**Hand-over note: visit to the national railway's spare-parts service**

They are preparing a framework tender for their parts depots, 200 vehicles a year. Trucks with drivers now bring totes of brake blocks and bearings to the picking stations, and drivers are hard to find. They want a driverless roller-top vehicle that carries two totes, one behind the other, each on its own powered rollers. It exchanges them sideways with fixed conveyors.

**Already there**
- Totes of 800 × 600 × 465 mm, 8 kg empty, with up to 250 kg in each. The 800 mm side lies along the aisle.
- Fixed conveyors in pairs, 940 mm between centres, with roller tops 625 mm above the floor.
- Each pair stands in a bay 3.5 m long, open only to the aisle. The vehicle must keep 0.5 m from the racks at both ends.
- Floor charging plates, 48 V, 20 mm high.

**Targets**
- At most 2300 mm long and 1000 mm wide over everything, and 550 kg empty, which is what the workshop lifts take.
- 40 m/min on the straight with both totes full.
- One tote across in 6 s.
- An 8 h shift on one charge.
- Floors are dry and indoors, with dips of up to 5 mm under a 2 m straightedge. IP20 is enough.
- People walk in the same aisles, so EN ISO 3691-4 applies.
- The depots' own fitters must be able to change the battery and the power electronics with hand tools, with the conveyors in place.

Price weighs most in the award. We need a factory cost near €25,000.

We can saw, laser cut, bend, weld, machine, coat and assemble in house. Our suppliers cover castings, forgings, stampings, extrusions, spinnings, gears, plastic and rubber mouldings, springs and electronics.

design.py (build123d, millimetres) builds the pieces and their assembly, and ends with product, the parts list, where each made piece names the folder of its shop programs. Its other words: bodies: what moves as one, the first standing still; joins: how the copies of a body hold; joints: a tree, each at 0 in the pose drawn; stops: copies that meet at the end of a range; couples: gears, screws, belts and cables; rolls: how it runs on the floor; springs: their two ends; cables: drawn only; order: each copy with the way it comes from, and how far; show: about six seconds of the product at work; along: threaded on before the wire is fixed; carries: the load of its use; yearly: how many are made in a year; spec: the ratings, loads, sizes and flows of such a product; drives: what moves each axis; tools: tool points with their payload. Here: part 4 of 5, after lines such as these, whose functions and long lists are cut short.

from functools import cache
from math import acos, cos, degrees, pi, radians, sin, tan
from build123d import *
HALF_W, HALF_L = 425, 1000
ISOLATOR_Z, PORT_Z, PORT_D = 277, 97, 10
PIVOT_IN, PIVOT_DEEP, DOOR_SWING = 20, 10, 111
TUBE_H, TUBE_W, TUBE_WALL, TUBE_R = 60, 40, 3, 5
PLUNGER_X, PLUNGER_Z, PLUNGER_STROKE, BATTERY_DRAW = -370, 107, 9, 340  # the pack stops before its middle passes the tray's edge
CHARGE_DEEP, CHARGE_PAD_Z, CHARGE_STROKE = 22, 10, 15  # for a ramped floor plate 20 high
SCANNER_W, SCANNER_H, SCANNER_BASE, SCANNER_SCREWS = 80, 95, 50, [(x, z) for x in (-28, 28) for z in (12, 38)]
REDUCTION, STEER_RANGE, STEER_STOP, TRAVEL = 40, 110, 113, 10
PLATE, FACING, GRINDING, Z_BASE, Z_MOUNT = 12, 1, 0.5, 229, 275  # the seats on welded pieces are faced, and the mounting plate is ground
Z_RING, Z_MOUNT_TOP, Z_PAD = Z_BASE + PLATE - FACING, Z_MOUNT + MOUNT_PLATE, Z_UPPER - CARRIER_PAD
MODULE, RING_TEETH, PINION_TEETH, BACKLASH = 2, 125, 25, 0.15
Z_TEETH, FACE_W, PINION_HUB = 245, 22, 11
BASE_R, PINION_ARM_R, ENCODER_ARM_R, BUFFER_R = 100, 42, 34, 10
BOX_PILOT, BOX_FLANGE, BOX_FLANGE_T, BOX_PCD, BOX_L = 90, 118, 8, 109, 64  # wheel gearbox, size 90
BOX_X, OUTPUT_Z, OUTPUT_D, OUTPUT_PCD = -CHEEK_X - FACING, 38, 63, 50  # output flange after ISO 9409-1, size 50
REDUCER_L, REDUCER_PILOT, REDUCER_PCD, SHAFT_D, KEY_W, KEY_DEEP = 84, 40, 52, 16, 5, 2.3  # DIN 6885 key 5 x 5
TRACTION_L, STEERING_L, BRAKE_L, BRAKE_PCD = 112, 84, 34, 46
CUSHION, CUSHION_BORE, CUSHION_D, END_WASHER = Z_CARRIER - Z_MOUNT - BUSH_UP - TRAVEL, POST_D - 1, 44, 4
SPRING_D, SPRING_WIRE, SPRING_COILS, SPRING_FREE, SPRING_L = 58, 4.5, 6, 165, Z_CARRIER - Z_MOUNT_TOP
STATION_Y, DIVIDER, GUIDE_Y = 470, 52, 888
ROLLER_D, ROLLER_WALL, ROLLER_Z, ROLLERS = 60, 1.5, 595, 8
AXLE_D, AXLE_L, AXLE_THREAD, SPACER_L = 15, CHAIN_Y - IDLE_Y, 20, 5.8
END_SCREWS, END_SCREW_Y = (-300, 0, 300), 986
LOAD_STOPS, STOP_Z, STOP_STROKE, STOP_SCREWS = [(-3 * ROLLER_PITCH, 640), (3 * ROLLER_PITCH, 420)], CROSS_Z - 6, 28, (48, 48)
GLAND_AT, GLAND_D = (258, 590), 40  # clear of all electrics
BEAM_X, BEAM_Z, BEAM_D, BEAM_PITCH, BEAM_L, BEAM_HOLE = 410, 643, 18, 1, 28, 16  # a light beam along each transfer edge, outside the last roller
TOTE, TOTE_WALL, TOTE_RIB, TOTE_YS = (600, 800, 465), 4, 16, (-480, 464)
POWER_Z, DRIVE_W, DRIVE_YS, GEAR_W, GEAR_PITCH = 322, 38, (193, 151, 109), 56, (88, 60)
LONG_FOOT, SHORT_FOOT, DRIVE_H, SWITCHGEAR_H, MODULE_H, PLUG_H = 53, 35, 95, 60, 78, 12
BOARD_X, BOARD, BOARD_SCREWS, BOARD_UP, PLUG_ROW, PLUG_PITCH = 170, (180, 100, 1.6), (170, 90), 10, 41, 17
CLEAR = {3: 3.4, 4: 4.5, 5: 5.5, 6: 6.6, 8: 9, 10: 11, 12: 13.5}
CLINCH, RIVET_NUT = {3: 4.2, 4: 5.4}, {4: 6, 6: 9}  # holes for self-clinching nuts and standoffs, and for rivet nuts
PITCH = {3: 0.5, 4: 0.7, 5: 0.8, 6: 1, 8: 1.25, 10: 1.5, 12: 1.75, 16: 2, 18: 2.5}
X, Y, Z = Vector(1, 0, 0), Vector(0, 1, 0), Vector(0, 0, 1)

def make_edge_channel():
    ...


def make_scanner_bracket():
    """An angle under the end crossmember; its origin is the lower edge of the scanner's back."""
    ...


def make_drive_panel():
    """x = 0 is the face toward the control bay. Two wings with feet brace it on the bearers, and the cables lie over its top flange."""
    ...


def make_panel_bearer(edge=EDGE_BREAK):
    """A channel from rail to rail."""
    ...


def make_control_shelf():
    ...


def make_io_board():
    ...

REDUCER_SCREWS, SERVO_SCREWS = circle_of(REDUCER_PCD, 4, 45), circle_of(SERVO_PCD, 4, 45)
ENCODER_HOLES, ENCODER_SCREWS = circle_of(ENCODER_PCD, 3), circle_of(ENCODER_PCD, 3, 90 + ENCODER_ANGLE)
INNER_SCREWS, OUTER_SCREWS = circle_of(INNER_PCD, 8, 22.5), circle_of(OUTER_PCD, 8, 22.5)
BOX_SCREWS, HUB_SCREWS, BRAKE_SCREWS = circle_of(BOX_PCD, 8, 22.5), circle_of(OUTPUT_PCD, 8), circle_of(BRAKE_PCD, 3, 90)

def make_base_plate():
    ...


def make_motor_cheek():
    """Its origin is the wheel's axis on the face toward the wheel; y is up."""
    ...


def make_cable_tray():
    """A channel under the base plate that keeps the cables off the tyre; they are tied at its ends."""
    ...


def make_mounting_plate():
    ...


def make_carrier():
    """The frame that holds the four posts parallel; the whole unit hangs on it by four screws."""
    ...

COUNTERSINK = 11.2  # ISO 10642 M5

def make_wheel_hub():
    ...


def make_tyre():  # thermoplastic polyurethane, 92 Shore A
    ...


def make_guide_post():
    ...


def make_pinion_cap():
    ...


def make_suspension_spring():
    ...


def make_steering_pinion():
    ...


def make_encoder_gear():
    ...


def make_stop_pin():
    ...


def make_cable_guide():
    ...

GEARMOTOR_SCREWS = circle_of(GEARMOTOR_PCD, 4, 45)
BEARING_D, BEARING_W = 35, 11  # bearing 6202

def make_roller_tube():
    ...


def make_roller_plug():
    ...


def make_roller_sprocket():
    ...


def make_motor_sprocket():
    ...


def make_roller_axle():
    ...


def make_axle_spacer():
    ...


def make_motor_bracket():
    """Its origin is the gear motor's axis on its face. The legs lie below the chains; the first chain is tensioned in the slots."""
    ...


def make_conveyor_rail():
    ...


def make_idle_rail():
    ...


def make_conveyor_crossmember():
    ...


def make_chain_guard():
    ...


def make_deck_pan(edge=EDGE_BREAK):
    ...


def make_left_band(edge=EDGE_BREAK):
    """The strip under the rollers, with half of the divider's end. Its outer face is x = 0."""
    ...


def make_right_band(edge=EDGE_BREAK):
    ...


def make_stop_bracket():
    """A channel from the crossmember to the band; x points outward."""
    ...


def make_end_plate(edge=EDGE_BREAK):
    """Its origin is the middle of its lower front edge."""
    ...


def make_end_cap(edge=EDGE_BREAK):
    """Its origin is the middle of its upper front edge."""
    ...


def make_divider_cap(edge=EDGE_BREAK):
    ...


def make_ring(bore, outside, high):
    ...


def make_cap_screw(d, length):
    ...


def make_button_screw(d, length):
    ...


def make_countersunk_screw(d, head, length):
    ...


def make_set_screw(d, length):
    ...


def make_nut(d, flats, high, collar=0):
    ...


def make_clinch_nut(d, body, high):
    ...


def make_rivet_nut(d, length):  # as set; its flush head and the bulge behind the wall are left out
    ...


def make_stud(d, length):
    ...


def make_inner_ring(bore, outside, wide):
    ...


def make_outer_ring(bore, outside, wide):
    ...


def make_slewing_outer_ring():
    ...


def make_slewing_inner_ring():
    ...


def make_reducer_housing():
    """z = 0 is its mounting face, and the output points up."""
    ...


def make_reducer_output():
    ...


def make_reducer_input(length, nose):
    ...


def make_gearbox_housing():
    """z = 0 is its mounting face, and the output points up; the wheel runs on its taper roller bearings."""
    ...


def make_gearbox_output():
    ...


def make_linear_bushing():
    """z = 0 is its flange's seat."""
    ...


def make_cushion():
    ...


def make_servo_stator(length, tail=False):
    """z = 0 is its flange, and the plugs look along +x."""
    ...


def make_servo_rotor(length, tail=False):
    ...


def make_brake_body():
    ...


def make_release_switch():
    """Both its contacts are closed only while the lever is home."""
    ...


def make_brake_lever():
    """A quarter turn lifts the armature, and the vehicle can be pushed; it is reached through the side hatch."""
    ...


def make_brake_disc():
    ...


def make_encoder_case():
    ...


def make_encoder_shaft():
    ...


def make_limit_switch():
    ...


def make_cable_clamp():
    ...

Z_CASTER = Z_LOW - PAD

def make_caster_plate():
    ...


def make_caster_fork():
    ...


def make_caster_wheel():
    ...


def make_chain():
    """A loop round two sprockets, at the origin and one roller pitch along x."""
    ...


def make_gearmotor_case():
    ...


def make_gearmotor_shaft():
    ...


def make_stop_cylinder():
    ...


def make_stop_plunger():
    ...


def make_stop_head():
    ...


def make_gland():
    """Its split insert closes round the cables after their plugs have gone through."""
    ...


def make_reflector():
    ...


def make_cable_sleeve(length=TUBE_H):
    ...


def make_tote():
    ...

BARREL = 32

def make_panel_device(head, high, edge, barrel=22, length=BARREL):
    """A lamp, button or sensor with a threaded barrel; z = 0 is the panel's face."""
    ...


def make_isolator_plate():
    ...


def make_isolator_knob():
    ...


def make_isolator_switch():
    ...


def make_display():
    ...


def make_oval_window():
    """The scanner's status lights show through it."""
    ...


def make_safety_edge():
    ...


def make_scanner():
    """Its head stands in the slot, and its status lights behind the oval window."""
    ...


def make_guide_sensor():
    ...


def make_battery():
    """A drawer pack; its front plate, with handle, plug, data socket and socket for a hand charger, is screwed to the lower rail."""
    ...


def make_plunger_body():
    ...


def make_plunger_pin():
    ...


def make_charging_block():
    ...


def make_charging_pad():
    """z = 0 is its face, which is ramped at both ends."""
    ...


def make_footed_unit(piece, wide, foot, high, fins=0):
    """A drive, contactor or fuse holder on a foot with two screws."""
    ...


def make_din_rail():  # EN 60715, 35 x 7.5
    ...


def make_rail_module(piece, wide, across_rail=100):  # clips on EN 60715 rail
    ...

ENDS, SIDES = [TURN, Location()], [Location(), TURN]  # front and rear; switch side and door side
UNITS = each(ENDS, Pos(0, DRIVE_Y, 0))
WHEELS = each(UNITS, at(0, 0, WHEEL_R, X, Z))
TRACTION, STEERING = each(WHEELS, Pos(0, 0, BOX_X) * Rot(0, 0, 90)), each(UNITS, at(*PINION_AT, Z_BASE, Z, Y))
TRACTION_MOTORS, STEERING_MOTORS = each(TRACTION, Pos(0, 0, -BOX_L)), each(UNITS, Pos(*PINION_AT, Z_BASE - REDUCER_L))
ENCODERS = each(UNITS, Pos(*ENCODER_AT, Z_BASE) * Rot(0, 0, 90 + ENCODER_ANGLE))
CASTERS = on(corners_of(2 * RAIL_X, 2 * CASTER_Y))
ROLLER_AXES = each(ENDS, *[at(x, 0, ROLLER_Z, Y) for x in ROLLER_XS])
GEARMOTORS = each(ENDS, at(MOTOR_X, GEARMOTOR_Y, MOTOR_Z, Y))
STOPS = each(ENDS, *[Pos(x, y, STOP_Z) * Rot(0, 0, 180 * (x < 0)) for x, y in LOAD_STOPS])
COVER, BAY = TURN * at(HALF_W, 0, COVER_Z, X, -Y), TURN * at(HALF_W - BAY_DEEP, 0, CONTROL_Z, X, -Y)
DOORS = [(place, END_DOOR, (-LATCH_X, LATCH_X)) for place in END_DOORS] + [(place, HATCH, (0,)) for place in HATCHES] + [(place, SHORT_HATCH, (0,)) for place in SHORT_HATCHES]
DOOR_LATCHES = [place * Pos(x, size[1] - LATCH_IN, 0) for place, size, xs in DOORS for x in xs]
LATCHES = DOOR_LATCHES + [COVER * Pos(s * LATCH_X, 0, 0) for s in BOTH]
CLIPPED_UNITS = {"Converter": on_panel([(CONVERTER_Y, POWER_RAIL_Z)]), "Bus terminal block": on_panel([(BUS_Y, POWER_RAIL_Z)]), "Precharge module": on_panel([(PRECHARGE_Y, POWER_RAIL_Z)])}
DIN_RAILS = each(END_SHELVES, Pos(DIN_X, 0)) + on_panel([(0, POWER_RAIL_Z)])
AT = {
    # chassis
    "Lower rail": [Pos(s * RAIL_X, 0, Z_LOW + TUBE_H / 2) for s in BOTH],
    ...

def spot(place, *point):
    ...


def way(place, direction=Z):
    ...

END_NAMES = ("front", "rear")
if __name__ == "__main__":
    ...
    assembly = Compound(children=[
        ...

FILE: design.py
        *[place * make_panel_device(56, 9, 5) for place in AT["Signal lamp"]],  # Signal lamp
        *[place * make_panel_device(40, 4, 2) for place in AT["Side lamp"]],  # Side lamp
        *[place * make_panel_device(46, 14, 5) for place in AT["Antenna"]],  # Antenna
        *[place * make_nut(22, 26, 6) for place in AT["Lamp nut"]],  # Lamp nut
        *[place * make_panel_device(22, 1.5, 0.5, 18) for place in AT["Docking transceiver"]],  # Docking transceiver
        *[place * make_nut(18, 24, 4) for place in AT["Transceiver nut"]],  # Transceiver nut
        *[place * make_panel_device(14, 3, 1, PORT_D, 14) for place in AT["Pendant socket"]],  # Pendant socket
        *[place * make_nut(10, 16, 5) for place in AT["Socket nut"]],  # Socket nut
        *[place * make_oval_window() for place in AT["Oval window"]],  # Oval window
        *[place * make_isolator_plate() for place in AT["Isolator plate"]],  # Isolator plate
        *[place * make_isolator_knob() for place in AT["Isolator knob"]],  # Isolator knob
        *[place * make_isolator_switch() for place in AT["Isolator switch"]],  # Isolator switch
        *[place * make_display() for place in AT["Display"]],  # Display
        *[place * make_button_screw(4, 10) for place in AT["Display screw, thread lock"]],  # Display screw, thread lock
        *[place * make_clinch_nut(4, 7.9, 2) for place in AT["Display nut"]],  # Display nut
        *[place * make_panel_device(30, 8, 2) for place in AT["Start button"]],  # Start button
        *[place * make_nut(22, 26, 6) for place in AT["Start button nut"]],  # Start button nut
        *[place * make_edge_channel() for place in AT["Edge channel"]],  # Edge channel
        *[place * make_button_screw(3, 6) for place in AT["Channel screw, thread lock"]],  # Channel screw, thread lock
        *[place * make_safety_edge() for place in AT["Safety edge"]],  # Safety edge
        *[place * make_scanner() for place in AT["Scanner"]],  # Scanner
        *[place * make_scanner_bracket() for place in AT["Scanner bracket"]],  # Scanner bracket
        *[place * make_cable_sleeve() for place in AT["Cable sleeve"]],  # Cable sleeve
        *[place * make_cap_screw(5, 10) for place in AT["Scanner screw, thread lock"]],  # Scanner screw, thread lock
        *[place * make_cap_screw(6, 16) for place in AT["Bracket screw, thread lock"]],  # Bracket screw, thread lock
        *[place * make_rivet_nut(6, 12) for place in AT["Bracket nut"]],  # Bracket nut
        *[place * make_guide_sensor() for place in AT["Guide sensor"]],  # Guide sensor
        *[place * make_cap_screw(4, 30) for place in AT["Guide sensor screw"]],  # Guide sensor screw
        *[place * make_rivet_nut(4, 9) for place in AT["Guide sensor nut"]],  # Guide sensor nut
        *[place * make_caster_plate() for place in AT["Caster plate"]],  # Caster plate
        *[place * make_caster_fork() for place in AT["Caster fork"]],  # Caster fork
        *[place * make_caster_wheel() for place in AT["Caster wheel"]],  # Caster wheel
        *[place * make_cap_screw(10, 20) for place in AT["Caster screw, thread lock"]],  # Caster screw, thread lock
        *[place * make_base_plate() for place in AT["Base plate"]],  # Base plate
        *[place * make_motor_cheek() for place in AT["Motor cheek"]],  # Motor cheek
        *[place * make_cable_tray() for place in AT["Cable tray"]],  # Cable tray
        *[place * make_wheel_hub() for place in AT["Wheel hub"]],  # Wheel hub
        *[place * make_tyre() for place in AT["Tyre"]],  # Tyre
        *[place * make_cap_screw(6, 20) for place in AT["Hub screw, thread lock"]],  # Hub screw, thread lock
        *[place * make_gearbox_housing() for place in AT["Wheel reducer housing"]],  # Wheel reducer housing
        *[place * make_gearbox_output() for place in AT["Wheel reducer output"]],  # Wheel reducer output
        *[place * make_reducer_input(BOX_L, 0) for place in AT["Wheel reducer input"]],  # Wheel reducer input
        *[place * make_reducer_housing() for place in AT["Steering reducer housing"]],  # Steering reducer housing
        *[place * make_reducer_output() for place in AT["Steering reducer output"]],  # Steering reducer output
        *[place * make_reducer_input(REDUCER_L, -32) for place in AT["Steering reducer input"]],  # Steering reducer input
        *[place * make_cap_screw(5, 20) for place in AT["Wheel reducer screw, thread lock"]],  # Wheel reducer screw, thread lock
        *[place * make_button_screw(5, 20) for place in AT["Steering reducer screw, thread lock"]],  # Steering reducer screw, thread lock
        *[place * make_servo_stator(TRACTION_L, True) for place in AT["Traction motor stator"]],  # Traction motor stator
        *[place * make_servo_rotor(TRACTION_L, True) for place in AT["Traction motor rotor"]],  # Traction motor rotor
        *[place * make_cap_screw(5, 16) for place in AT["Traction motor screw"]],  # Traction motor screw
        *[place * make_brake_body() for place in AT["Brake body"]],  # Brake body
        *[place * make_brake_disc() for place in AT["Brake disc"]],  # Brake disc
        *[place * make_brake_lever() for place in AT["Brake lever"]],  # Brake lever
        *[place * make_release_switch() for place in AT["Brake release switch"]],  # Brake release switch
        *[place * make_cap_screw(4, 40) for place in AT["Brake screw"]],  # Brake screw
        *[place * make_servo_stator(STEERING_L) for place in AT["Steering motor stator"]],  # Steering motor stator
        *[place * make_servo_rotor(STEERING_L) for place in AT["Steering motor rotor"]],  # Steering motor rotor
        *[place * make_cap_screw(5, 16) for place in AT["Steering motor screw"]],  # Steering motor screw
        *[place * make_steering_pinion() for place in AT["Steering pinion"]],  # Steering pinion
        *[place * make_pinion_cap() for place in AT["Pinion cap"]],  # Pinion cap
        *[place * make_countersunk_screw(5, COUNTERSINK, 20) for place in AT["Pinion screw, thread lock"]],  # Pinion screw, thread lock
        *[place * make_encoder_case() for place in AT["Steering encoder case"]],  # Steering encoder case
        *[place * make_encoder_shaft() for place in AT["Steering encoder shaft"]],  # Steering encoder shaft
        *[place * make_button_screw(3, 16) for place in AT["Encoder screw"]],  # Encoder screw
        *[place * make_encoder_gear() for place in AT["Encoder gear"]],  # Encoder gear
        *[place * make_set_screw(4, 8) for place in AT["Encoder set screw"]],  # Encoder set screw
        *[place * make_slewing_outer_ring() for place in AT["Slewing outer ring"]],  # Slewing outer ring
        *[place * make_slewing_inner_ring() for place in AT["Slewing inner ring"]],  # Slewing inner ring
        *[place * make_cap_screw(8, 30) for place in AT["Inner ring screw"]],  # Inner ring screw
        *[place * make_cable_guide() for place in AT["Cable guide"]],  # Cable guide
        *[place * make_mounting_plate() for place in AT["Mounting plate"]],  # Mounting plate
        *[place * make_cap_screw(10, 25) for place in AT["Outer ring screw"]],  # Outer ring screw
        *[place * make_stop_pin() for place in AT["Stop pin"]],  # Stop pin
        *[place * make_ring(14, 2 * BUFFER_R, 14) for place in AT["Stop buffer"]],  # Stop buffer
        *[place * make_cap_screw(10, 25) for place in AT["Stop pin screw"]],  # Stop pin screw
        *[place * make_limit_switch() for place in AT["Limit switch"]],  # Limit switch
        *[place * make_nut(12, 18, 6) for place in AT["Limit switch nut"]],  # Limit switch nut
        *[place * make_linear_bushing() for place in AT["Linear bushing"]],  # Linear bushing
        *[place * make_cap_screw(6, 12) for place in AT["Bushing screw, thread lock"]],  # Bushing screw, thread lock
        *[place * make_suspension_spring() for place in AT["Suspension spring"]],  # Suspension spring
        *[place * make_carrier() for place in AT["Carrier"]],  # Carrier
        *[place * make_cap_screw(10, 25) for place in AT["Carrier screw, thread lock"]],  # Carrier screw, thread lock
        *[place * make_guide_post() for place in AT["Guide post"]],  # Guide post
        *[place * make_cushion() for place in AT["Bump cushion"]],  # Bump cushion
        *[place * make_cushion() for place in AT["Rebound cushion"]],  # Rebound cushion
        *[place * make_cap_screw(12, 30) for place in AT["Post screw, thread lock"]],  # Post screw, thread lock
        *[place * make_ring(CLEAR[12], CUSHION_D, END_WASHER) for place in AT["Post washer"]],  # Post washer
        *[place * make_cap_screw(12, 30) for place in AT["Post end screw, thread lock"]],  # Post end screw, thread lock
        *[place * make_cable_clamp() for place in AT["Cable clamp"]],  # Cable clamp
        *[place * make_cap_screw(5, 30) for place in AT["Clamp screw"]],  # Clamp screw
        *[place * make_battery() for place in AT["Battery"]],  # Battery
        *[place * make_cap_screw(6, 16) for place in AT["Battery screw, thread lock"]],  # Battery screw, thread lock
        *[place * make_rivet_nut(6, 12) for place in AT["Battery nut"]],  # Battery nut
        *[place * make_plunger_body() for place in AT["Plunger body"]],  # Plunger body
        *[place * make_plunger_pin() for place in AT["Plunger pin"]],  # Plunger pin
        *[place * make_nut(12, 19, 10) for place in AT["Plunger weld nut"]],  # Plunger weld nut
        *[place * make_charging_block() for place in AT["Charging block"]],  # Charging block
        *[place * make_charging_pad() for place in AT["Charging pad"]],  # Charging pad
        *[place * make_stud(5, 16) for place in AT["Charging block stud"]],  # Charging block stud
        *[place * make_nut(5, 8, 4.7, 1.5) for place in AT["Charging block nut"]],  # Charging block nut
        *[place * make_drive_panel() for place in AT["Drive panel"]],  # Drive panel
        *[place * make_panel_bearer() for place in AT["Panel bearer"]],  # Panel bearer
        *[place * make_cap_screw(4, 8) for place in AT["Wing screw, thread lock"]],  # Wing screw, thread lock
        *[place * make_clinch_nut(4, 7.9, 2) for place in AT["Bearer nut"]],  # Bearer nut
        *[place * make_control_shelf() for place in AT["Control shelf"]],  # Control shelf
        *[place * make_cap_screw(6, 16) for place in AT["Shelf screw, thread lock"]],  # Shelf screw, thread lock
        *[place * make_rivet_nut(6, 12) for place in AT["Shelf nut"]],  # Shelf nut
        *[place * make_footed_unit("Traction drive", DRIVE_W, LONG_FOOT, DRIVE_H, 8) for place in AT["Traction drive"]],  # Traction drive
        *[place * make_footed_unit("Steering drive", DRIVE_W, LONG_FOOT, DRIVE_H, 8) for place in AT["Steering drive"]],  # Steering drive
        *[place * make_footed_unit("Conveyor drive", DRIVE_W, LONG_FOOT, DRIVE_H, 6) for place in AT["Conveyor drive"]],  # Conveyor drive
        *[place * make_footed_unit("Contactor", GEAR_W, SHORT_FOOT, SWITCHGEAR_H) for place in AT["Contactor"]],  # Contactor
        *[place * make_footed_unit("Main fuse", GEAR_W, SHORT_FOOT, SWITCHGEAR_H) for place in AT["Main fuse"]],  # Main fuse
        *[place * make_rail_module("Converter", 80, 80) for place in AT["Converter"]],  # Converter
        *[place * make_rail_module("Bus terminal block", 180, 80) for place in AT["Bus terminal block"]],  # Bus terminal block
        *[place * make_rail_module("Precharge module", 44, 80) for place in AT["Precharge module"]],  # Precharge module
        *[place * make_cap_screw(4, 8) for place in AT["Foot screw, thread lock"]],  # Foot screw, thread lock
        *[place * make_clinch_nut(4, 7.9, 2) for place in AT["Foot nut"]],  # Foot nut
        *[place * make_din_rail() for place in AT["DIN rail"]],  # DIN rail
        *[place * make_button_screw(4, 6) for place in AT["DIN rail screw, thread lock"]],  # DIN rail screw, thread lock
        *[place * make_clinch_nut(4, 7.9, 2) for place in AT["DIN rail nut"]],  # DIN rail nut
        *[place * make_rail_module("Terminal strip", 50) for place in AT["Terminal strip"]],  # Terminal strip
        *[place * make_rail_module("Safety relay", 22.5) for place in AT["Safety relay"]],  # Safety relay
        *[place * make_rail_module("Safety controller", 90) for place in AT["Safety controller"]],  # Safety controller
        *[place * make_rail_module("Safety input module", 90) for place in AT["Safety input module"]],  # Safety input module
        *[place * make_rail_module("Controller", 150) for place in AT["Controller"]],  # Controller
        *[place * make_rail_module("Radio", 60) for place in AT["Radio"]],  # Radio
        *[place * make_rail_module("Sounder", 60) for place in AT["Sounder"]],  # Sounder
        *[place * make_io_board() for place in AT["IO board"]],  # IO board
        *[place * make_ring(3, CLINCH[3], BOARD_UP) for place in AT["Board standoff"]],  # Board standoff
        *[place * make_cap_screw(3, 8) for place in AT["Board screw"]],  # Board screw
        *[place * make_deck_pan() for place in AT["Deck pan"]],  # Deck pan
        *[place * make_idle_rail() for place in AT["Idle rail"]],  # Idle rail
        *[place * make_conveyor_rail() for place in AT["Conveyor rail"]],  # Conveyor rail
        *[place * make_conveyor_crossmember() for place in AT["Conveyor crossmember"]],  # Conveyor crossmember
        *[place * make_chain_guard() for place in AT["Chain guard"]],  # Chain guard
        *[place * make_left_band() for place in AT["Left band"]],  # Left band
        *[place * make_right_band() for place in AT["Right band"]],  # Right band
        *[place * make_stop_bracket() for place in AT["Stop bracket"]],  # Stop bracket
        *[place * make_stop_cylinder() for place in AT["Load stop cylinder"]],  # Load stop cylinder
        *[place * make_stop_plunger() for place in AT["Load stop plunger"]],  # Load stop plunger
        *[place * make_stop_head() for place in AT["Load stop head"]],  # Load stop head
        *[place * make_cap_screw(6, 12) for place in AT["Cylinder screw, thread lock"]],  # Cylinder screw, thread lock
        *[place * make_panel_device(24, 4, 1, 18, 44) for place in AT["Photocell"]],  # Photocell
        *[place * make_nut(18, 24, 4) for place in AT["Photocell nut"]],  # Photocell nut
        *[place * make_panel_device(BEAM_D + 3, 3, 0.5, BEAM_D, BEAM_L) for place in AT["Light beam"]],  # Light beam
        *[place * make_reflector() for place in AT["Reflector"]],  # Reflector
        *[place * make_gland() for place in AT["Cable gland"]],  # Cable gland
        *[place * make_nut(GLAND_D, 46, 6) for place in AT["Gland nut"]],  # Gland nut
        *[place * make_gearmotor_case() for place in AT["Gearmotor case"]],  # Gearmotor case
        *[place * make_gearmotor_shaft() for place in AT["Gearmotor shaft"]],  # Gearmotor shaft
        *[place * make_motor_sprocket() for place in AT["Motor sprocket"]],  # Motor sprocket
        *[place * make_set_screw(6, 10) for place in AT["Sprocket set screw"]],  # Sprocket set screw
        *[place * make_motor_bracket() for place in AT["Motor bracket"]],  # Motor bracket
        *[place * make_button_screw(6, 16) for place in AT["Gearmotor screw, thread lock"]],  # Gearmotor screw, thread lock
        *[place * make_roller_tube() for place in AT["Roller tube"]],  # Roller tube
        *[place * make_roller_plug() for place in AT["Roller plug"]],  # Roller plug
        *[place * make_roller_sprocket() for place in AT["Roller sprocket"]],  # Roller sprocket
        *[place * make_inner_ring(AXLE_D, BEARING_D, BEARING_W) for place in AT["Roller bearing inner"]],  # Roller bearing inner
        *[place * make_outer_ring(AXLE_D, BEARING_D, BEARING_W) for place in AT["Roller bearing outer"]],  # Roller bearing outer
        *[place * make_roller_axle() for place in AT["Roller axle"]],  # Roller axle
        *[place * make_axle_spacer() for place in AT["Axle spacer"]],  # Axle spacer
        *[place * make_cap_screw(8, 20) for place in AT["Axle screw, thread lock"]],  # Axle screw, thread lock
        *[place * make_chain() for place in AT["Chain"]],  # Chain
        *[place * make_cap_screw(6, 20) for place in AT["Deck screw, thread lock"]],  # Deck screw, thread lock
        *[place * make_rivet_nut(6, 12) for place in AT["Deck nut"]],  # Deck nut
        *[place * make_end_plate() for place in AT["End plate"]],  # End plate
        *[place * make_cap_screw(4, 8) for place in AT["End plate screw, thread lock"]],  # End plate screw, thread lock
        *[place * make_nut(4, 9, 3.5) for place in AT["Weld nut"]],  # Weld nut
        *[place * make_end_cap() for place in AT["End cap"]],  # End cap
        *[place * make_divider_cap() for place in AT["Divider cap"]],  # Divider cap
        *[place * make_button_screw(4, 8) for place in AT["Cap screw, thread lock"]],  # Cap screw, thread lock
        *[place * make_tote() for place in AT["Tote"]],  # Tote
    ])

# ======================================================================== the product
S235, DC01, C45, GALVANISED, STAINLESS = "mild steel S235", "steel DC01", "steel C45", "galvanised steel DX51D", "stainless steel 304"
FREE_CUTTING, POM = "free-cutting steel 11SMnPb30", "acetal (POM)"
PAINT, BLACK, ZINC, ROLLER_GREY, CAP_GREY = "#38b6e8 paint", "black paint", "zinc steel", "#756e66 paint", "stainless steel"
HINGE, LATCH = "concealed weld-on torque hinge, 6 mm pin, set to 1 N m", "quarter-turn lever latch with detent"
ESTOP, MAIN_SWITCH = "emergency stop button 22 mm, two break contacts, 24 V 3 A", "battery isolator switch 48 V 100 A"
CASTER = "twin-wheel swivel caster 100 mm, crowned polyurethane treads, 55 mm trail, 400 kg"
WHEEL_BOX = "planetary wheel gearbox, size 90, two stages, 40:1, flange output, 110 N m, 176 N m peak, 675 kg on the wheel"
REDUCER, SLEWING = "planetary reducer, size 60, two stages, 40:1", "sealed slewing bearing with outer gear, module 2, 125 teeth"
TRACTION_SERVO, STEERING_SERVO = "servo motor 48 V 400 W, 1.27 N m, 3000 rpm, with encoder", "servo motor 48 V 200 W, 0.64 N m, 3000 rpm, with encoder"
BRAKE, ENCODER = "spring-applied brake 2 N m, 24 V 7 W, with latching hand release and its two-channel monitoring switch", "absolute multi-turn encoder, 38 mm, 24 V"
GEARMOTOR = "brushless gear motor 48 V 120 W, 50:1, 60 rpm, 15 N m, with Hall encoder and holding brake"
CYLINDER = "electric stop cylinder 24 V 24 W, 28 mm stroke, 300 N, damped 30 N spring return, two end switches, buffered head, 2500 N side load"
CHARGER, INDEX_PLUNGER = "charging collector 48 V 60 A, two sprung pads, 15 mm stroke", "index plunger M12 x 1.5, 6 mm pin, 9 mm stroke, sprung"


def made(folder, material, finish, **more):
    return {"folder": folder, "material": material, "finish": finish, **more}


def bought(name, finish, grams, threads=None, **more):
    return {"bought": name, "finish": finish, "grams": grams, **({"threads": threads} if threads else {}), **more}


def tapped(d, spots, start, end, pitch=None):
    return [{"male": False, "d": d, "pitch": pitch or PITCH[d], "from": [x, y, start], "to": [x, y, end]} for x, y in spots]


def barrel(d, pitch, length=BARREL):
    return [{"male": True, "d": d, "pitch": pitch, "from": [0, 0, 0], "to": [0, 0, -length]}]


PANEL_NUT = bought("panel nut M22 x 1.5", "chrome", 8, tapped(22, [(0, 0)], 0, 6, 1.5), material="brass C360")
SENSOR_NUT = bought("sensor nut M18 x 1", "chrome", 6, tapped(18, [(0, 0)], 0, 4, 1), material="brass C360")
RIVET_NUT_M4 = bought("knurled rivet nut M4, flush head", ZINC, 1, tapped(4, [(0, 0)], -TUBE_WALL, -9), material=S235)
RIVET_NUT_M6 = bought("knurled rivet nut M6, flush head", ZINC, 3, tapped(6, [(0, 0)], -TUBE_WALL, -12), material=S235)
CUSHION_RING = bought("polyurethane cushion ring 24 x 44 x 7", "#d9741f rubber", 9, material="TPU")
REDUCER_THREADS = tapped(5, REDUCER_SCREWS, 0, -12) + tapped(5, SERVO_SCREWS, -REDUCER_L, 14 - REDUCER_L)
PIECES = {
    "Lower rail": made("lower_rail", S235, PAINT),
    "Battery tray": made("battery_tray", S235, PAINT),
    "End crossmember": made("end_crossmember", S235, PAINT),
    "Outrigger": made("outrigger", S235, PAINT),
    "Caster pad": made("caster_pad", S235, PAINT),
    "Hanger": made("hanger", S235, PAINT),
    "Bumper beam": made("bumper_beam", S235, PAINT),
    "Upright": made("upright", S235, PAINT),
    "Drive crossmember": made("drive_crossmember", S235, PAINT),
    "Carrier pad": made("carrier_pad", S235, PAINT),
    "Cable trough": made("cable_trough", DC01, PAINT),
    "Upper rail": made("upper_rail", S235, PAINT),
    "Switch side wall": made("switch_side_wall", DC01, PAINT),
    "Door side wall": made("door_side_wall", DC01, PAINT),
    "Lamp fascia": made("lamp_fascia", DC01, PAINT),
    "Slot channel": made("slot_channel", DC01, PAINT),
    "End panel": made("end_panel", DC01, PAINT),
    "Brow": made("brow", DC01, PAINT),
    "End door": made("end_door", DC01, PAINT),
    "Side hatch": made("side_hatch", DC01, PAINT),
    "Short hatch": made("short_hatch", DC01, PAINT),
    "Battery cover": made("battery_cover", DC01, PAINT),
    "Control bay": made("control_bay", DC01, PAINT),
    "Control panel": made("control_panel", DC01, PAINT),
    "Door stop": made("door_stop", DC01, PAINT),
    "Hatch stop": made("hatch_stop", DC01, PAINT),
    "Panel screw, thread lock": {"bought": "ISO7380 M4x8", "finish": "stainless steel"},
    "Bay nut": {"bought": "CLINCH M4"},
    "Hinge pin leaf": bought(HINGE, "steel", 35, [{"male": True, "d": 6, "pitch": 1, "from": [-23, 0, 0], "to": [-34, 0, 0]}], material=S235),
    "Hinge eye leaf": bought(HINGE, "steel", 28, material=S235),
    "Hinge friction nut": bought("lock nut M6 with captive disc springs", ZINC, 5, tapped(6, [(0, 0)], 3, 9), material=S235),
    "Latch case": bought(LATCH, "chrome", 70, barrel(22, 1.5, 18), material="zinc"),
    "Latch lever": bought(LATCH, "chrome", 35, material="zinc"),
    "Latch cam": bought(LATCH, "zinc steel", 30, material=S235),
    "Cover cam": bought(LATCH, "zinc steel", 45, material=S235),
    "Latch nut": PANEL_NUT,
    "Reset cup": made("reset_cup", DC01, PAINT),
    "Cup screw, thread lock": {"bought": "ISO7380 M3x6", "finish": "stainless steel"},
    "Cup nut": {"bought": "CLINCH M3"},
    "Emergency stop button": bought(ESTOP, "#f2b51c plastic", 45, barrel(22, 1.5)),
    "Emergency stop head": bought(ESTOP, "#c0281e plastic", 15),
    "Reset button": bought("push button 22 mm, 24 V 2 A, one make contact", "black plastic", 30, barrel(22, 1.5)),
    "Button nut": PANEL_NUT,
    "Button sleeve": bought("cable sleeve 6 x 10 x 8 with collar", "black rubber", 1, material="rubber EPDM"),
    "Signal lamp": bought("LED signal lamp 24 V 2 W, green, M22", "#5dff8a plastic", 50, barrel(22, 1.5)),
    "Side lamp": bought("LED pilot lamp 24 V 1 W, M22", "#2ff5e6 plastic", 30, barrel(22, 1.5)),
    "Antenna": bought("puck antenna 2.4 and 5 GHz, M22", "black plastic", 60, barrel(22, 1.5)),
    "Lamp nut": PANEL_NUT,
    "Docking transceiver": bought("optical docking transceiver 24 V 1 W, M18", "black plastic", 40, barrel(18, 1)),
    "Transceiver nut": SENSOR_NUT,
    "Pendant socket": bought("panel socket M8, four poles, 24 V, for the hand pendant", "black plastic", 8, barrel(PORT_D, 0.75, 14)),
    "Socket nut": {"bought": "ISO4035 M10x0.75"},
    "Oval window": bought("oval sight window 46 x 26, smoked", "black plastic", 5, material="PC"),
    "Isolator plate": bought(MAIN_SWITCH, "#45524f plastic", 50, barrel(22, 1.5, 16)),
    "Isolator knob": bought(MAIN_SWITCH, "chrome", 30),
    "Isolator switch": bought(MAIN_SWITCH, "black plastic", 260, tapped(22, [(0, 0)], 0, -18, 1.5)),
    "Display": bought("touch display 7 inch, 24 V 8 W", "black plastic", 700),
    "Display screw, thread lock": {"bought": "ISO7380 M4x10", "finish": "stainless steel"},
    "Display nut": {"bought": "CLINCH M4"},
    "Start button": bought("lit push button 22 mm, 24 V 2 A", "chrome", 35, barrel(22, 1.5)),
    "Start button nut": PANEL_NUT,
    "Edge channel": made("edge_channel", "aluminium 6063-T6", "aluminium"),
    "Channel screw, thread lock": {"bought": "ISO7380 M3x6"},
    "Safety edge": bought("safety edge with switch strip, 8k2, trips at 3 mm, 10 mm of travel", "#2a2826 rubber", 520, material="rubber EPDM"),
    "Scanner": bought("safety laser scanner 80 x 80 x 95, 180 degrees, 4 m, two OSSD outputs and Ethernet, 24 V 6 W", "black plastic", 500,
                      [{"male": False, "d": 5, "pitch": PITCH[5], "from": [x, -SCANNER_W / 2, z], "to": [x, 9 - SCANNER_W / 2, z]} for x, z in SCANNER_SCREWS]),
    "Scanner bracket": made("scanner_bracket", GALVANISED, ZINC),
    "Cable sleeve": bought("cable sleeve 6 x 10 x 60 with collar", "black rubber", 4, material="rubber EPDM"),
    "Scanner screw, thread lock": {"bought": "ISO4762 M5x10"},
    "Bracket screw, thread lock": {"bought": "ISO4762 M6x16"},
    "Bracket nut": RIVET_NUT_M6,
    "Guide sensor": bought("magnetic guide sensor 24 V 1 W, CAN", "black plastic", 200),
    "Guide sensor screw": {"bought": "ISO4762 M4x30"},
    "Guide sensor nut": RIVET_NUT_M4,
    "Caster plate": bought(CASTER, ZINC, 1100, material=S235),
    "Caster fork": bought(CASTER, ZINC, 1200, material=S235),
    "Caster wheel": bought(CASTER, "#c8641e plastic", 550),
    "Caster screw, thread lock": {"bought": "ISO4762 M10x20"},
    "Base plate": made("base_plate", S235, BLACK),
    "Motor cheek": made("motor_cheek", S235, BLACK),
    "Cable tray": made("cable_tray", S235, BLACK),
    "Wheel hub": made("wheel_hub", "ductile iron", "blackened steel"),
    "Tyre": made("tyre", "TPU", "#d9741f rubber"),
    "Hub screw, thread lock": {"bought": "ISO4762 M6x20"},
    "Wheel reducer housing": bought(WHEEL_BOX, "steel", 2200, tapped(5, SERVO_SCREWS, -BOX_L, 14 - BOX_L)),
    "Wheel reducer output": bought(WHEEL_BOX, "steel", 1050, tapped(6, HUB_SCREWS, OUTPUT_Z, OUTPUT_Z - 12)),
    "Wheel reducer input": bought(WHEEL_BOX, "steel", 250),
    "Steering reducer housing": bought(REDUCER, "aluminium", 750, REDUCER_THREADS),
    "Steering reducer output": bought(REDUCER, "steel", 280, tapped(5, [(0, 0)], 35, 21)),
    "Steering reducer input": bought(REDUCER, "steel", 170),
    "Wheel reducer screw, thread lock": {"bought": "ISO4762 M5x20"},
    "Steering reducer screw, thread lock": {"bought": "ISO7380 M5x20"},
    "Traction motor stator": bought(TRACTION_SERVO, BLACK, 1050, tapped(4, BRAKE_SCREWS, -TRACTION_L, 10 - TRACTION_L)),
    "Traction motor rotor": bought(TRACTION_SERVO, "steel", 450),
    "Traction motor screw": {"bought": "ISO4762 M5x16"},
    "Brake body": bought(BRAKE, "aluminium", 400),
    "Brake disc": bought(BRAKE, "steel", 40),
    "Brake lever": bought(BRAKE, "#c0281e paint", 45, material=S235),
    "Brake release switch": bought(BRAKE, "yellow plastic", 15),
    "Brake screw": {"bought": "ISO4762 M4x40"},
    "Steering motor stator": bought(STEERING_SERVO, BLACK, 720),
    "Steering motor rotor": bought(STEERING_SERVO, "steel", 280),
    "Steering motor screw": {"bought": "ISO4762 M5x16"},
    "Steering pinion": made("steering_pinion", "case-hardening steel 16MnCr5", "steel"),
    "Pinion cap": made("pinion_cap", FREE_CUTTING, ZINC),
    "Pinion screw, thread lock": {"bought": "ISO10642 M5x20"},
    "Steering encoder case": bought(ENCODER, "aluminium", 130, tapped(3, ENCODER_HOLES, 0, -7)),
    "Steering encoder shaft": bought(ENCODER, "steel", 30),
    "Encoder screw": {"bought": "ISO7380 M3x16"},
    "Encoder gear": made("encoder_gear", POM, "white plastic"),
    "Encoder set screw": {"bought": "ISO4026 M4x8"},
    "Slewing outer ring": bought(SLEWING, "blackened steel", 5200, tapped(10, OUTER_SCREWS, Z_MOUNT - Z_RING, Z_MOUNT - Z_RING - 20), material="alloy steel 42CrMo4"),
    "Slewing inner ring": bought(SLEWING, "blackened steel", 3900, material="alloy steel 42CrMo4"),
    "Inner ring screw": {"bought": "ISO4762 M8x30"},
    "Cable guide": made("cable_guide", POM, "black plastic"),
    "Mounting plate": made("mounting_plate", S235, ZINC),
    "Outer ring screw": {"bought": "ISO4762 M10x25"},
    "Stop pin": made("stop_pin", FREE_CUTTING, ZINC),
    "Stop buffer": bought("buffer sleeve 14 x 20 x 14", "black rubber", 3, material="rubber NBR"),
    "Stop pin screw": {"bought": "ISO4762 M10x25"},
    "Limit switch": bought("inductive limit switch M12, 24 V", "chrome", 30, [{"male": True, "d": 12, "pitch": 1, "from": [0, 0, 0], "to": [0, 0, 40]}]),
    "Limit switch nut": {"bought": "ISO4035 M12x1"},
    "Linear bushing": bought("flanged linear ball bushing 25 x 45 x 165, sealed", "steel", 1100, material="bearing steel 100Cr6"),
    "Bushing screw, thread lock": {"bought": "ISO4762 M6x12"},
    "Suspension spring": made("suspension_spring", "spring steel", "blackened steel"),
    "Carrier": made("carrier", S235, ZINC),
    "Carrier screw, thread lock": {"bought": "ISO4762 M10x25"},
    "Guide post": made("guide_post", "hardened shaft steel", "steel"),
    "Bump cushion": CUSHION_RING,
    "Rebound cushion": CUSHION_RING,
    "Post screw, thread lock": {"bought": "ISO4762 M12x30"},
    "Post washer": bought("washer DIN 440, 13.5 x 44 x 4", ZINC, 43, material=S235),
    "Post end screw, thread lock": {"bought": "ISO4762 M12x30"},
    "Cable clamp": bought("cable clamp block, seven ways", "black plastic", 55),
    "Clamp screw": {"bought": "ISO4762 M5x30"},
    "Battery": bought("LiFePO4 battery 48 V 60 Ah with protection board, thermistor, CAN and charging socket", "#30343a paint", 32000),
    "Battery screw, thread lock": {"bought": "ISO4762 M6x16"},
    "Battery nut": RIVET_NUT_M6,
    "Plunger body": bought(INDEX_PLUNGER, ZINC, 25, [{"male": True, "d": 12, "pitch": 1.5, "from": [0, 0, 0], "to": [0, 0, 10]}], material=FREE_CUTTING),
    "Plunger pin": bought(INDEX_PLUNGER, "black plastic", 15),
    "Plunger weld nut": bought("hexagon weld nut DIN 929 M12 x 1.5", "steel", 14, tapped(12, [(0, 0)], 0, 10, 1.5), material=S235),
    "Charging block": bought(CHARGER, "black plastic", 160),
    "Charging pad": bought(CHARGER, "copper", 100, material="copper"),
    "Charging block stud": {"bought": "STUD M5x16"},
    "Charging block nut": {"bought": "ISO7040 M5"},
    "Drive panel": made("drive_panel", GALVANISED, ZINC),
    "Panel bearer": made("panel_bearer", GALVANISED, ZINC),
    "Wing screw, thread lock": {"bought": "ISO4762 M4x8"},
    "Bearer nut": {"bought": "CLINCH M4"},
    "Control shelf": made("control_shelf", GALVANISED, ZINC),
    "Shelf screw, thread lock": {"bought": "ISO4762 M6x16"},
    "Shelf nut": RIVET_NUT_M6,
    "Traction drive": bought("servo drive 48 V 12 A, 36 A peak, CAN, safe torque off, encoder and brake outputs", "aluminium", 550),
    "Steering drive": bought("servo drive 48 V 6 A, 18 A peak, CAN, safe torque off, encoder output", "aluminium", 500),
    "Conveyor drive": bought("brushless drive 48 V 5 A, 10 A peak, CAN, safe torque off, brake output", "aluminium", 450),
    "Converter": bought("DC converter 48 V to 24 V 10 A, fused, on rail clip", "aluminium", 900),
    "Bus terminal block": bought("distribution terminal block, two poles, 125 A, six fused ways, on rail clip", "grey plastic", 450),
    "Contactor": bought("DC contactor 48 V 100 A, 24 V coil with suppressor, mirror contact", "black plastic", 400),
    "Main fuse": bought("fuse 60 A 80 V in covered holder", "black plastic", 150),
    "Precharge module": bought("precharge module 48 V, 22 ohm 50 W, with 24 V relay and voltage monitor, on rail clip", "aluminium", 180),
    "Foot screw, thread lock": {"bought": "ISO4762 M4x8"},
    "Foot nut": {"bought": "CLINCH M4"},
    "DIN rail": bought("DIN rail 35 x 7.5", ZINC, 110, material=GALVANISED),
    "DIN rail screw, thread lock": {"bought": "ISO7380 M4x6"},
    "DIN rail nut": {"bought": "CLINCH M4"},
    "Terminal strip": bought("fused terminal strip 24 V 10 A on rail clip", "grey plastic", 180),
    "Safety relay": bought("safety relay 24 V 6 A, two force-guided contacts in series and a feedback contact, on rail clip", "yellow plastic", 150),
    "Safety controller": bought("safety controller with speed and angle monitor, two channels, 24 V 4 W, on rail clip", "yellow plastic", 350),
    "Safety input module": bought("safety input module with speed and angle monitor, two channels, 24 V 2 W, on rail clip", "yellow plastic", 300),
    "Controller": bought("vehicle controller 24 V 12 W, CAN and Ethernet, on rail clip", "dark grey plastic", 800),
    "Radio": bought("wireless Ethernet client 24 V 4 W with switch and antenna socket, on rail clip", "dark grey plastic", 350),
    "Sounder": bought("sounder 24 V 2 W on rail clip", "black plastic", 150),
    "IO board": made("io_board", "FR4", "green plastic"),
    "Board standoff": {"bought": "STANDOFF M3x10"},
    "Board screw": {"bought": "ISO4762 M3x8"},
    "Deck pan": made("deck_pan", DC01, PAINT),
    "Idle rail": made("idle_rail", S235, PAINT),
    "Conveyor rail": made("conveyor_rail", S235, PAINT),
    "Conveyor crossmember": made("conveyor_crossmember", S235, PAINT),
    "Chain guard": made("chain_guard", DC01, PAINT),
    "Left band": made("left_band", DC01, PAINT),

    "Right band": made("right_band", DC01, PAINT),
    "Stop bracket": made("stop_bracket", S235, PAINT),
    "Load stop cylinder": bought(CYLINDER, "aluminium", 900),
    "Load stop plunger": bought(CYLINDER, "steel", 400, material=C45),
    "Load stop head": bought(CYLINDER, "black rubber", 22, material="TPU"),
    "Cylinder screw, thread lock": {"bought": "ISO4762 M6x12"},
    "Photocell": bought("diffuse photocell M18, 24 V", "black plastic", 40, barrel(18, 1, 44)),
    "Photocell nut": SENSOR_NUT,
    "Light beam": bought("polarised retro-reflective photocell M18 x 1, short barrel, lead with plug, 6 m on an 84 mm reflector, 24 V", "black plastic", 25, barrel(BEAM_D, BEAM_PITCH, BEAM_L)),
    "Reflector": bought("reflector 20 mm with M4 stud", "#c0281e plastic", 3, barrel(4, PITCH[4], 8)),
    "Cable gland": bought("split cable gland M40 x 1.5, seven ways, IP65", "black plastic", 45, barrel(GLAND_D, 1.5, 12)),
    "Gland nut": bought("gland lock nut M40 x 1.5", "black plastic", 6, tapped(GLAND_D, [(0, 0)], 0, 6, 1.5)),
    "Gearmotor case": bought(GEARMOTOR, "dark grey paint", 3500, tapped(6, GEARMOTOR_SCREWS, 0, -16)),
    "Gearmotor shaft": bought(GEARMOTOR, "steel", 170),
    "Motor sprocket": made("motor_sprocket", C45, "blackened steel"),
    "Sprocket set screw": {"bought": "ISO4026 M6x10"},
    "Motor bracket": made("motor_bracket", S235, PAINT),
    "Gearmotor screw, thread lock": {"bought": "ISO7380 M6x16"},
    "Roller tube": made("roller_tube", S235, ROLLER_GREY),
    "Roller plug": made("roller_plug", S235, ROLLER_GREY),
    "Roller sprocket": made("roller_sprocket", C45, ROLLER_GREY),
    "Roller bearing inner": {"bought": "BEARING 6202"},
    "Roller bearing outer": {"bought": "BEARING 6202"},
    "Roller axle": made("roller_axle", FREE_CUTTING, "steel"),
    "Axle spacer": made("axle_spacer", FREE_CUTTING, ZINC),
    "Axle screw, thread lock": {"bought": "ISO4762 M8x20"},
    "Chain": bought("roller chain 08B-1, 32 links with connecting link", "blackened steel", 280, material=C45),
    "Deck screw, thread lock": {"bought": "ISO4762 M6x20"},
    "Deck nut": RIVET_NUT_M6,
    "End plate": made("end_plate", DC01, PAINT),
    "End plate screw, thread lock": {"bought": "ISO4762 M4x8"},
    "Weld nut": bought("hexagon weld nut DIN 929 M4", "steel", 1.5, tapped(4, [(0, 0)], 0, 3.5), material=S235),
    "End cap": made("end_cap", STAINLESS, CAP_GREY),
    "Divider cap": made("divider_cap", STAINLESS, CAP_GREY),
    "Cap screw, thread lock": {"bought": "ISO7380 M4x8", "finish": "stainless steel"},
    "Tote": bought("stacking tote 800 x 600 x 465", "#86aaf5 plastic", 8000, material="PP", prop=True),
}


def copies(*pieces, part=0, of=1):
    """The names of these pieces' copies; with of, one of so many equal shares of them."""
    return [f"{piece}-{k + 1}" for piece in pieces for share in [len(AT[piece]) // of] for k in range(part * share, (part + 1) * share)]


def half(h, *pieces):
    return copies(*pieces, part=h, of=2)


def nth(k, *pieces):
    return [f"{piece}-{k + 1}" for piece in pieces]


def place_of(copy):
    piece, _, number = copy.rpartition("-")
    return AT[piece][int(number) - 1]


WALLS = ["Switch side wall-1", "Door side wall-1"]
DOOR_NAMES = ["front door", "rear door", "front hatch", "rear hatch", "rear short hatch", "front short hatch"]
DOOR_COPIES, DOOR_WALLS = copies("End door", "Side hatch", "Short hatch"), copies("End panel") + WALLS + WALLS
STOP_COPIES, CAMS = copies("Door stop", "Hatch stop"), copies("Latch cam", "Cover cam")
LATCH_DOORS = [d for d, (_, _, xs) in enumerate(DOORS) for _ in xs]
COVER_LATCHES, COVER_STOPS = range(len(DOOR_LATCHES), len(LATCHES)), STOP_COPIES[len(DOORS):]

# ---- what moves, and how
TRANSFER = HALF_W + TOTE[0] / 2
bodies, joints, stops, couples, springs, drives = {"chassis": []}, [], [], [], [], []


def joint(name, kind, parent, members, place, direction=Z, **more):
    bodies[name] = members
    joints.append({"name": name, "type": kind, "on": parent, "moves": name, "at": spot(place, 0, 0, 0), "axis": way(place, direction), **more})


for h, end in enumerate(END_NAMES):
    unit, hub = UNITS[h], WHEELS[h] * Rot(180 - 180 * h, 0, 0)
    suspension, steering, wheel, pinion, conveyor = (f"{end} {name}" for name in ("suspension", "steering", "wheel", "pinion", "conveyor"))
    joint(suspension, "slide", "chassis", half(h, "Mounting plate", "Slewing outer ring", "Outer ring screw", "Linear bushing", "Bushing screw, thread lock", "Stop pin", "Stop buffer", "Stop pin screw", "Limit switch", "Limit switch nut"),
          unit * Pos(0, 0, Z_MOUNT), range=[-TRAVEL, TRAVEL])
    joint(steering, "hinge", suspension, half(h, "Base plate", "Motor cheek", "Cable tray", "Slewing inner ring", "Inner ring screw", "Cable guide",
                                             "Wheel reducer housing", "Wheel reducer screw, thread lock", "Traction motor stator", "Traction motor screw",
                                             "Brake body", "Brake release switch", "Brake screw", "Steering reducer housing", "Steering reducer screw, thread lock", "Steering motor stator", "Steering motor screw",
                                             "Steering encoder case", "Encoder screw"), unit * Pos(0, 0, Z_TEETH), range=[-STEER_RANGE, STEER_RANGE])
    joint(wheel, "hinge", steering, half(h, "Wheel hub", "Tyre", "Hub screw, thread lock", "Wheel reducer output"), hub)
    joint(f"{end} traction rotor", "hinge", steering, half(h, "Traction motor rotor", "Wheel reducer input", "Brake disc"), TRACTION_MOTORS[h] * Rot(180 - 180 * h, 0, 0))
    joint(f"{end} brake release", "hinge", steering, half(h, "Brake lever"), AT["Brake lever"][h], holds_by=nth(h, "Brake body", "Brake lever"))  # it turns 90 degrees between detents inside the brake
    joint(pinion, "hinge", steering, half(h, "Steering pinion", "Pinion cap", "Pinion screw, thread lock", "Steering reducer output"), STEERING[h])
    joint(f"{end} steering rotor", "hinge", steering, half(h, "Steering motor rotor", "Steering reducer input"), STEERING_MOTORS[h])
    joint(f"{end} encoder", "hinge", steering, half(h, "Steering encoder shaft", "Encoder gear", "Encoder set screw"), ENCODERS[h])
    stops += [{"joint": suspension, "at": TRAVEL, "between": nth(4 * h, "Linear bushing", "Bump cushion")}, {"joint": suspension, "at": -TRAVEL, "between": nth(4 * h, "Linear bushing", "Rebound cushion")}]
    springs += [{"copy": copy, "from": [suspension, spot(place_of(copy), 0, 0, 0)], "to": ["chassis", spot(place_of(copy), 0, 0, SPRING_L)]} for copy in half(h, "Suspension spring")]
    couples += [{"follows": f"{end} traction rotor", "drive": wheel, "ratio": REDUCTION, "between": nth(h, "Wheel reducer input", "Wheel reducer output"), "unit": True},
                {"follows": pinion, "drive": steering, "ratio": RING_TEETH / PINION_TEETH, "between": nth(h, "Steering pinion", "Slewing outer ring")},
                {"follows": f"{end} encoder", "drive": steering, "ratio": RING_TEETH / PINION_TEETH, "between": nth(h, "Encoder gear", "Slewing outer ring")},
                {"follows": f"{end} steering rotor", "drive": pinion, "ratio": REDUCTION, "between": nth(h, "Steering reducer input", "Steering reducer output"), "unit": True}]
    joint(conveyor, "hinge", "chassis", half(h, "Gearmotor shaft", "Motor sprocket", "Sprocket set screw"), GEARMOTORS[h])
    for k in range(ROLLERS):
        n = h * ROLLERS + k
        joint(f"{end} roller {k + 1}", "hinge", "chassis", nth(n, "Roller tube", "Roller plug", "Roller sprocket") + copies("Roller bearing outer", part=n, of=2 * ROLLERS), ROLLER_AXES[n] * Pos(0, 0, STATION_Y))
        couples.append({"follows": f"{end} roller {k + 1}", "drive": f"{end} roller {k}" if k else conveyor, "belt": f"Chain-{n + 1}",
                        "between": [f"Roller sprocket-{n + 1}", f"Roller sprocket-{n}" if k else f"Motor sprocket-{h + 1}"]})
    for k in range(2):
        name, pair = f"{end} load stop {k + 1}", nth(2 * h + k, "Load stop cylinder", "Load stop plunger")
        joint(name, "slide", "chassis", nth(2 * h + k, "Load stop plunger", "Load stop head"), STOPS[2 * h + k] * Pos(0, 0, -20), range=[-STOP_STROKE, 0])
        stops += [{"joint": name, "at": value, "between": pair[::-1]} for value in (-STOP_STROKE, 0)]
        drives.append({"joint": name, "by": pair, "rated": 300, "peak": 400, "speed": 35})
    joint(f"{end} tote", "slide", "chassis", nth(h, "Tote"), AT["Tote"][h], X, range=[-TRANSFER, TRANSFER], loose=True, comes_out=True, lifts_off=True, after={f"{end} load stop {k}": -STOP_STROKE for k in (1, 2)})
    drives += [{"joint": wheel, "by": nth(h, "Traction motor stator", "Traction motor rotor"), "rated": 45, "peak": 90, "speed": 450, "brake": True},
               {"joint": steering, "by": nth(h, "Steering motor stator", "Steering motor rotor"), "rated": 100, "peak": 200, "speed": 90},
               {"joint": conveyor, "by": nth(h, "Gearmotor case", "Gearmotor shaft"), "rated": 15, "peak": 25, "speed": 360, "brake": True}]

for k, place in enumerate(CASTERS):
    joint(f"caster {k + 1} swivel", "hinge", "chassis", nth(k, "Caster fork"), place * Pos(0, 0, Z_CASTER - 14))
for n, place in enumerate(AT["Caster wheel"]):
    joint(f"caster wheel {n + 1}", "hinge", f"caster {n // 2 + 1} swivel", nth(n, "Caster wheel"), place)

for name, moving, fixed, stroke in (("charging pad 1", "Charging pad-1", "Charging block-1", CHARGE_STROKE), ("charging pad 2", "Charging pad-2", "Charging block-1", CHARGE_STROKE),
                                    ("battery plunger", "Plunger pin-1", "Plunger body-1", PLUNGER_STROKE)):  # their springs lie inside the bought units
    joint(name, "slide", "chassis", [moving], place_of(moving), range=[0, stroke])
    stops += [{"joint": name, "at": value, "between": [moving, fixed]} for value in (0, stroke)]

for d, (name, (place, size, _)) in enumerate(zip(DOOR_NAMES, DOORS)):
    latches = [k for k, on_door in enumerate(LATCH_DOORS) if on_door == d]
    members = [DOOR_COPIES[d], *copies("Hinge eye leaf", part=d, of=len(DOORS)), *[copy for k in latches for copy in nth(k, "Latch case", "Latch nut")]]
    joint(name, "hinge", "chassis", members, place * Pos(0, PIVOT_IN, -PIVOT_DEEP), X, range=[0, DOOR_SWING], holds_by=nth(2 * d, "Hinge pin leaf", "Hinge eye leaf"), after={f"latch {k + 1}": 90 for k in latches})
    stops += [{"joint": name, "at": 0, "between": [DOOR_COPIES[d], STOP_COPIES[d]]}, {"joint": name, "at": DOOR_SWING, "between": [DOOR_COPIES[d], DOOR_WALLS[d]]}]
joint("battery cover", "slide", "chassis", ["Battery cover-1", *[copy for k in COVER_LATCHES for copy in nth(k, "Latch case", "Latch nut")]], COVER, range=[0, 40], comes_out=True,
      after={f"latch {k + 1}": 90 for k in COVER_LATCHES})
stops.append({"joint": "battery cover", "at": 0, "between": ["Battery cover-1", COVER_STOPS[0]]})
for k, name in enumerate([DOOR_NAMES[d] for d in LATCH_DOORS] + ["battery cover"] * len(COVER_LATCHES)):
    joint(f"latch {k + 1}", "hinge", name, [*nth(k, "Latch lever"), CAMS[k]], LATCHES[k], holds_by=nth(k, "Latch case", "Latch lever"))  # it turns 90 degrees between stops inside its case

# ---- joins: MIG welds on the frames, TIG on the skins, ground flush where they show
joins = []


def join(kind, these, those):
    joins.extend([a, b, kind] for a in these for b in those)


def join_each(kind, piece, other):
    """Each copy of the piece to the copy of the other piece that it belongs to."""
    many, few = copies(piece), copies(other)
    joins.extend([copy, few[k * len(few) // len(many)], kind] for k, copy in enumerate(many))


def nearest(copy, others):
    return [min(others, key=lambda other: (place_of(other).position - place_of(copy).position).length)]


join("weld", copies("Lower rail"), copies("Battery tray", "End crossmember"))
join("weld", copies("Upper rail"), copies("Drive crossmember", "Brow"))
join("weld", WALLS, copies("Bumper beam", "Lamp fascia", "End panel", "Brow"))
for copy in copies("Outrigger", "Caster pad", "Upright"):
    join("weld", [copy], nearest(copy, copies("Lower rail")))
for piece, other in (("Hanger", "End crossmember"), ("Hanger", "Bumper beam"), ("Upright", "Drive crossmember"), ("Outrigger", "Cable trough"),
                     ("Lamp fascia", "Bumper beam"), ("Slot channel", "Lamp fascia"), ("Slot channel", "End panel"), ("End panel", "Brow"), ("Roller plug", "Roller tube"), ("Roller sprocket", "Roller tube"),
                     ("Motor cheek", "Base plate"), ("Cable tray", "Motor cheek"), ("Cable tray", "Base plate"), ("Idle rail", "Deck pan"), ("Conveyor rail", "Deck pan"),
                     ("Stop bracket", "Conveyor crossmember"), ("Chain guard", "Deck pan"), ("Motor bracket", "Conveyor rail"), ("Plunger weld nut", "Battery tray")):
    join_each("weld", piece, other)
for copy in copies("Carrier pad"):
    join("weld", [copy], nearest(copy, copies("Drive crossmember")))
BROW_NUTS, PLATE_NUTS = ([half(h, "Weld nut")[share] for h in range(2)] for share in (slice(len(END_SCREWS)), slice(len(END_SCREWS), None)))
for h in range(2):
    join("weld", nth(h, "Brow"), BROW_NUTS[h])
    join("weld", nth(h, "End plate"), PLATE_NUTS[h])
    join("weld", WALLS[h:h + 1], half(h, "Upper rail", "Outrigger"))
    join("weld", half(h, "Idle rail", "Conveyor rail"), half(h, "Conveyor crossmember", "Left band", "Right band"))
    joins += [[bracket, band, "weld"] for bracket, band in zip(half(h, "Stop bracket"), nth(h, "Right band", "Left band"))]
join("weld", WALLS[1:], ["Control bay-1", *COVER_STOPS])
for d in range(len(DOORS)):
    join("weld", DOOR_WALLS[d:d + 1], [STOP_COPIES[d], *copies("Hinge pin leaf", part=d, of=len(DOORS))])
    join("weld", DOOR_COPIES[d:d + 1], copies("Hinge eye leaf", part=d, of=len(DOORS)))
join_each("press", "Roller bearing inner", "Roller axle")  # these rings stand still under their load and are push fits
join_each("press", "Bump cushion", "Guide post")
join_each("press", "Rebound cushion", "Guide post")
for piece, other in (("Board standoff", "Control shelf"), ("Foot nut", "Drive panel"), ("Bearer nut", "Panel bearer"), ("Display nut", "Control panel"), ("Bay nut", "Control bay"), ("Charging block stud", "Battery tray")):
    join_each("press", piece, other)
for h in range(2):
    join("press", half(h, "Cup nut"), WALLS[h:h + 1])
for kind, piece, other in (("crimp", "Shelf nut", "Lower rail"), ("crimp", "Battery nut", "Lower rail"), ("crimp", "Deck nut", "Upper rail"),
                           ("crimp", "Bracket nut", "End crossmember"), ("crimp", "Guide sensor nut", "Bumper beam")):
    for copy in copies(piece):
        join(kind, [copy], nearest(copy, copies(other)))
for n in range(2 * ROLLERS):
    joins += [[f"Roller bearing outer-{2 * n + 1}", f"Roller plug-{n + 1}", "press"], [f"Roller bearing outer-{2 * n + 2}", f"Roller sprocket-{n + 1}", "press"]]
join_each("overmould", "Tyre", "Wheel hub")
join_each("glue", "Stop buffer", "Stop pin")
join_each("snap", "Cable guide", "Slewing inner ring")
join_each("snap", "Safety edge", "Edge channel")
join_each("glue", "Oval window", "Lamp fascia")
join_each("press", "Cable sleeve", "Bumper beam")
join_each("press", "Button sleeve", "End plate")
RAIL_MODULES = [["Terminal strip-1", "Safety relay-1", "Safety controller-1", "Controller-1"], ["Terminal strip-2", "Safety relay-2", "Safety input module-1", "Radio-1", "Sounder-1"], copies(*CLIPPED_UNITS)]
for k, under in enumerate(copies("Control shelf", "Drive panel")):
    join("clamp", RAIL_MODULES[k], nth(k, "DIN rail"))
    join("press", copies("DIN rail nut", part=k, of=len(DIN_RAILS)), [under])


# ---- order of assembly
def put(names, direction, travel, frame=Location()):
    return [{"put": list(names), "from": way(frame, direction), "travel": travel}]


def axial(names, travel, sign=1):
    """Each copy goes in along its own z."""
    ways = {}
    for copy in names:
        ways.setdefault(tuple(v + 0.0 for v in way(place_of(copy), Z * sign)), []).append(copy)
    return [{"put": group, "from": list(direction), "travel": travel} for direction, group in ways.items()]


def inside(names, travel, rise, sign=1):
    """Each copy is brought down, or up, inside the shell, and then goes in along its own z."""
    return [{"put": [copy], "path": [way(place_of(copy), Z * sign * travel), [0, 0, rise]]} for copy in names]


def over_sill(names, clear, lift, travel, rise, sign=1, aside=0):
    """The same for a copy that stands behind a beam: it is lowered over this, and then pushed home."""
    return [{"put": [copy], "path": [way(place_of(copy), Z * sign * clear), *[[aside, 0, 0]] * bool(aside), [0, 0, lift], way(place_of(copy), Z * sign * travel), [0, 0, rise]]} for copy in names]


def first(*names):
    return [{"put": list(names)}]


def group(name, steps):
    return [{"group": name, "steps": steps}]


def with_nuts(h, piece, nuts):
    """The nuts are welded on first; then the piece goes on from its end of the vehicle."""
    name = f"{END_NAMES[h]} {piece.lower()}"
    steps = [{"put": [nut], "path": [way(place_of(nut), Z * 10), way(ENDS[h], Y * -100)]} for nut in nuts[h]]
    return group(name, first(*nth(h, piece)) + steps) + put([f"@{name}"], Y, 80, ENDS[h])


def drive_unit(h):
    end, unit, these = END_NAMES[h], UNITS[h], lambda *pieces: half(h, *pieces)
    fit = lambda sign, travel, *pieces: axial(these(*pieces), travel, sign)
    wheel = first(*these("Wheel hub")) + [{"put": these("Tyre"), "in_place": "poured"}]
    plate = first(*these("Mounting plate")) + fit(-1, 30, "Stop pin") + fit(1, 40, "Stop pin screw") + fit(-1, 20, "Stop buffer") + fit(1, 30, "Limit switch") + fit(1, 50, "Limit switch nut")
    # The posts are screwed tight first. A bench press holds the plate down on its springs while each bushing slides onto its post alone, loose in the plate, and the end screws go in; only then are the bushings screwed to the plate.
    suspension = (first(*these("Carrier")) + fit(-1, 20, "Guide post") + fit(1, 40, "Post screw, thread lock") + fit(-1, 210, "Bump cushion") + put(these("Cable clamp"), -Z, 30) + fit(1, 40, "Clamp screw")
                  + fit(-1, 210, "Suspension spring") + put([f"@{end} mounting plate"], -Z, 140) + fit(-1, 200, "Linear bushing")
                  + fit(-1, 20, "Rebound cushion") + fit(1, 20, "Post washer") + fit(1, 40, "Post end screw, thread lock") + fit(1, 110, "Bushing screw, thread lock"))
    steps = (first(*these("Base plate")) + put(these("Cable tray"), -Z, 30) + put(these("Motor cheek"), -Z, 40)
             + fit(1, 130, "Wheel reducer housing", "Wheel reducer output", "Wheel reducer input") + fit(1, 110, "Wheel reducer screw, thread lock")
             + put([f"@{end} wheel"], X, 120, unit) + fit(1, 100, "Hub screw, thread lock")
             + fit(-1, 50, "Traction motor stator", "Traction motor rotor") + fit(1, 150, "Traction motor screw") + fit(-1, 30, "Brake body", "Brake disc", "Brake lever", "Brake release switch") + fit(1, 50, "Brake screw")
             + fit(-1, 230, "Steering reducer housing", "Steering reducer output", "Steering reducer input") + fit(1, 50, "Steering reducer screw, thread lock")
             + fit(-1, 150, "Steering motor stator", "Steering motor rotor") + fit(1, 150, "Steering motor screw")
             + fit(-1, 230, "Steering encoder case", "Steering encoder shaft") + fit(1, 40, "Encoder screw")
             + fit(1, 40, "Slewing outer ring", "Slewing inner ring") + fit(1, 50, "Inner ring screw") + fit(1, 45, "Cable guide")
             + fit(1, 50, "Steering pinion") + fit(1, 20, "Pinion cap") + fit(1, 30, "Pinion screw, thread lock") + fit(1, 40, "Encoder gear") + fit(1, 40, "Encoder set screw")
             + put([f"@{end} suspension"], Z, 120) + fit(1, 150, "Outer ring screw"))
    return (group(f"{end} wheel", wheel) + group(f"{end} mounting plate", plate) + group(f"{end} suspension", suspension) + group(f"{end} drive unit", steps)
            + put([f"@{end} drive unit"], -Z, 420) + fit(1, 420, "Carrier screw, thread lock"))


def roller(n):
    pair = lambda k: nth(2 * n + k, "Roller bearing inner", "Roller bearing outer")
    return group(f"roller {n + 1}", first(f"Roller tube-{n + 1}") + axial(nth(n, "Roller plug", "Roller sprocket"), 30, -1) + axial(pair(1), 20)
                 + axial(nth(n, "Roller axle"), AXLE_L + 10, -1) + axial(pair(0), 50, -1) + axial(nth(n, "Axle spacer"), 15, -1))
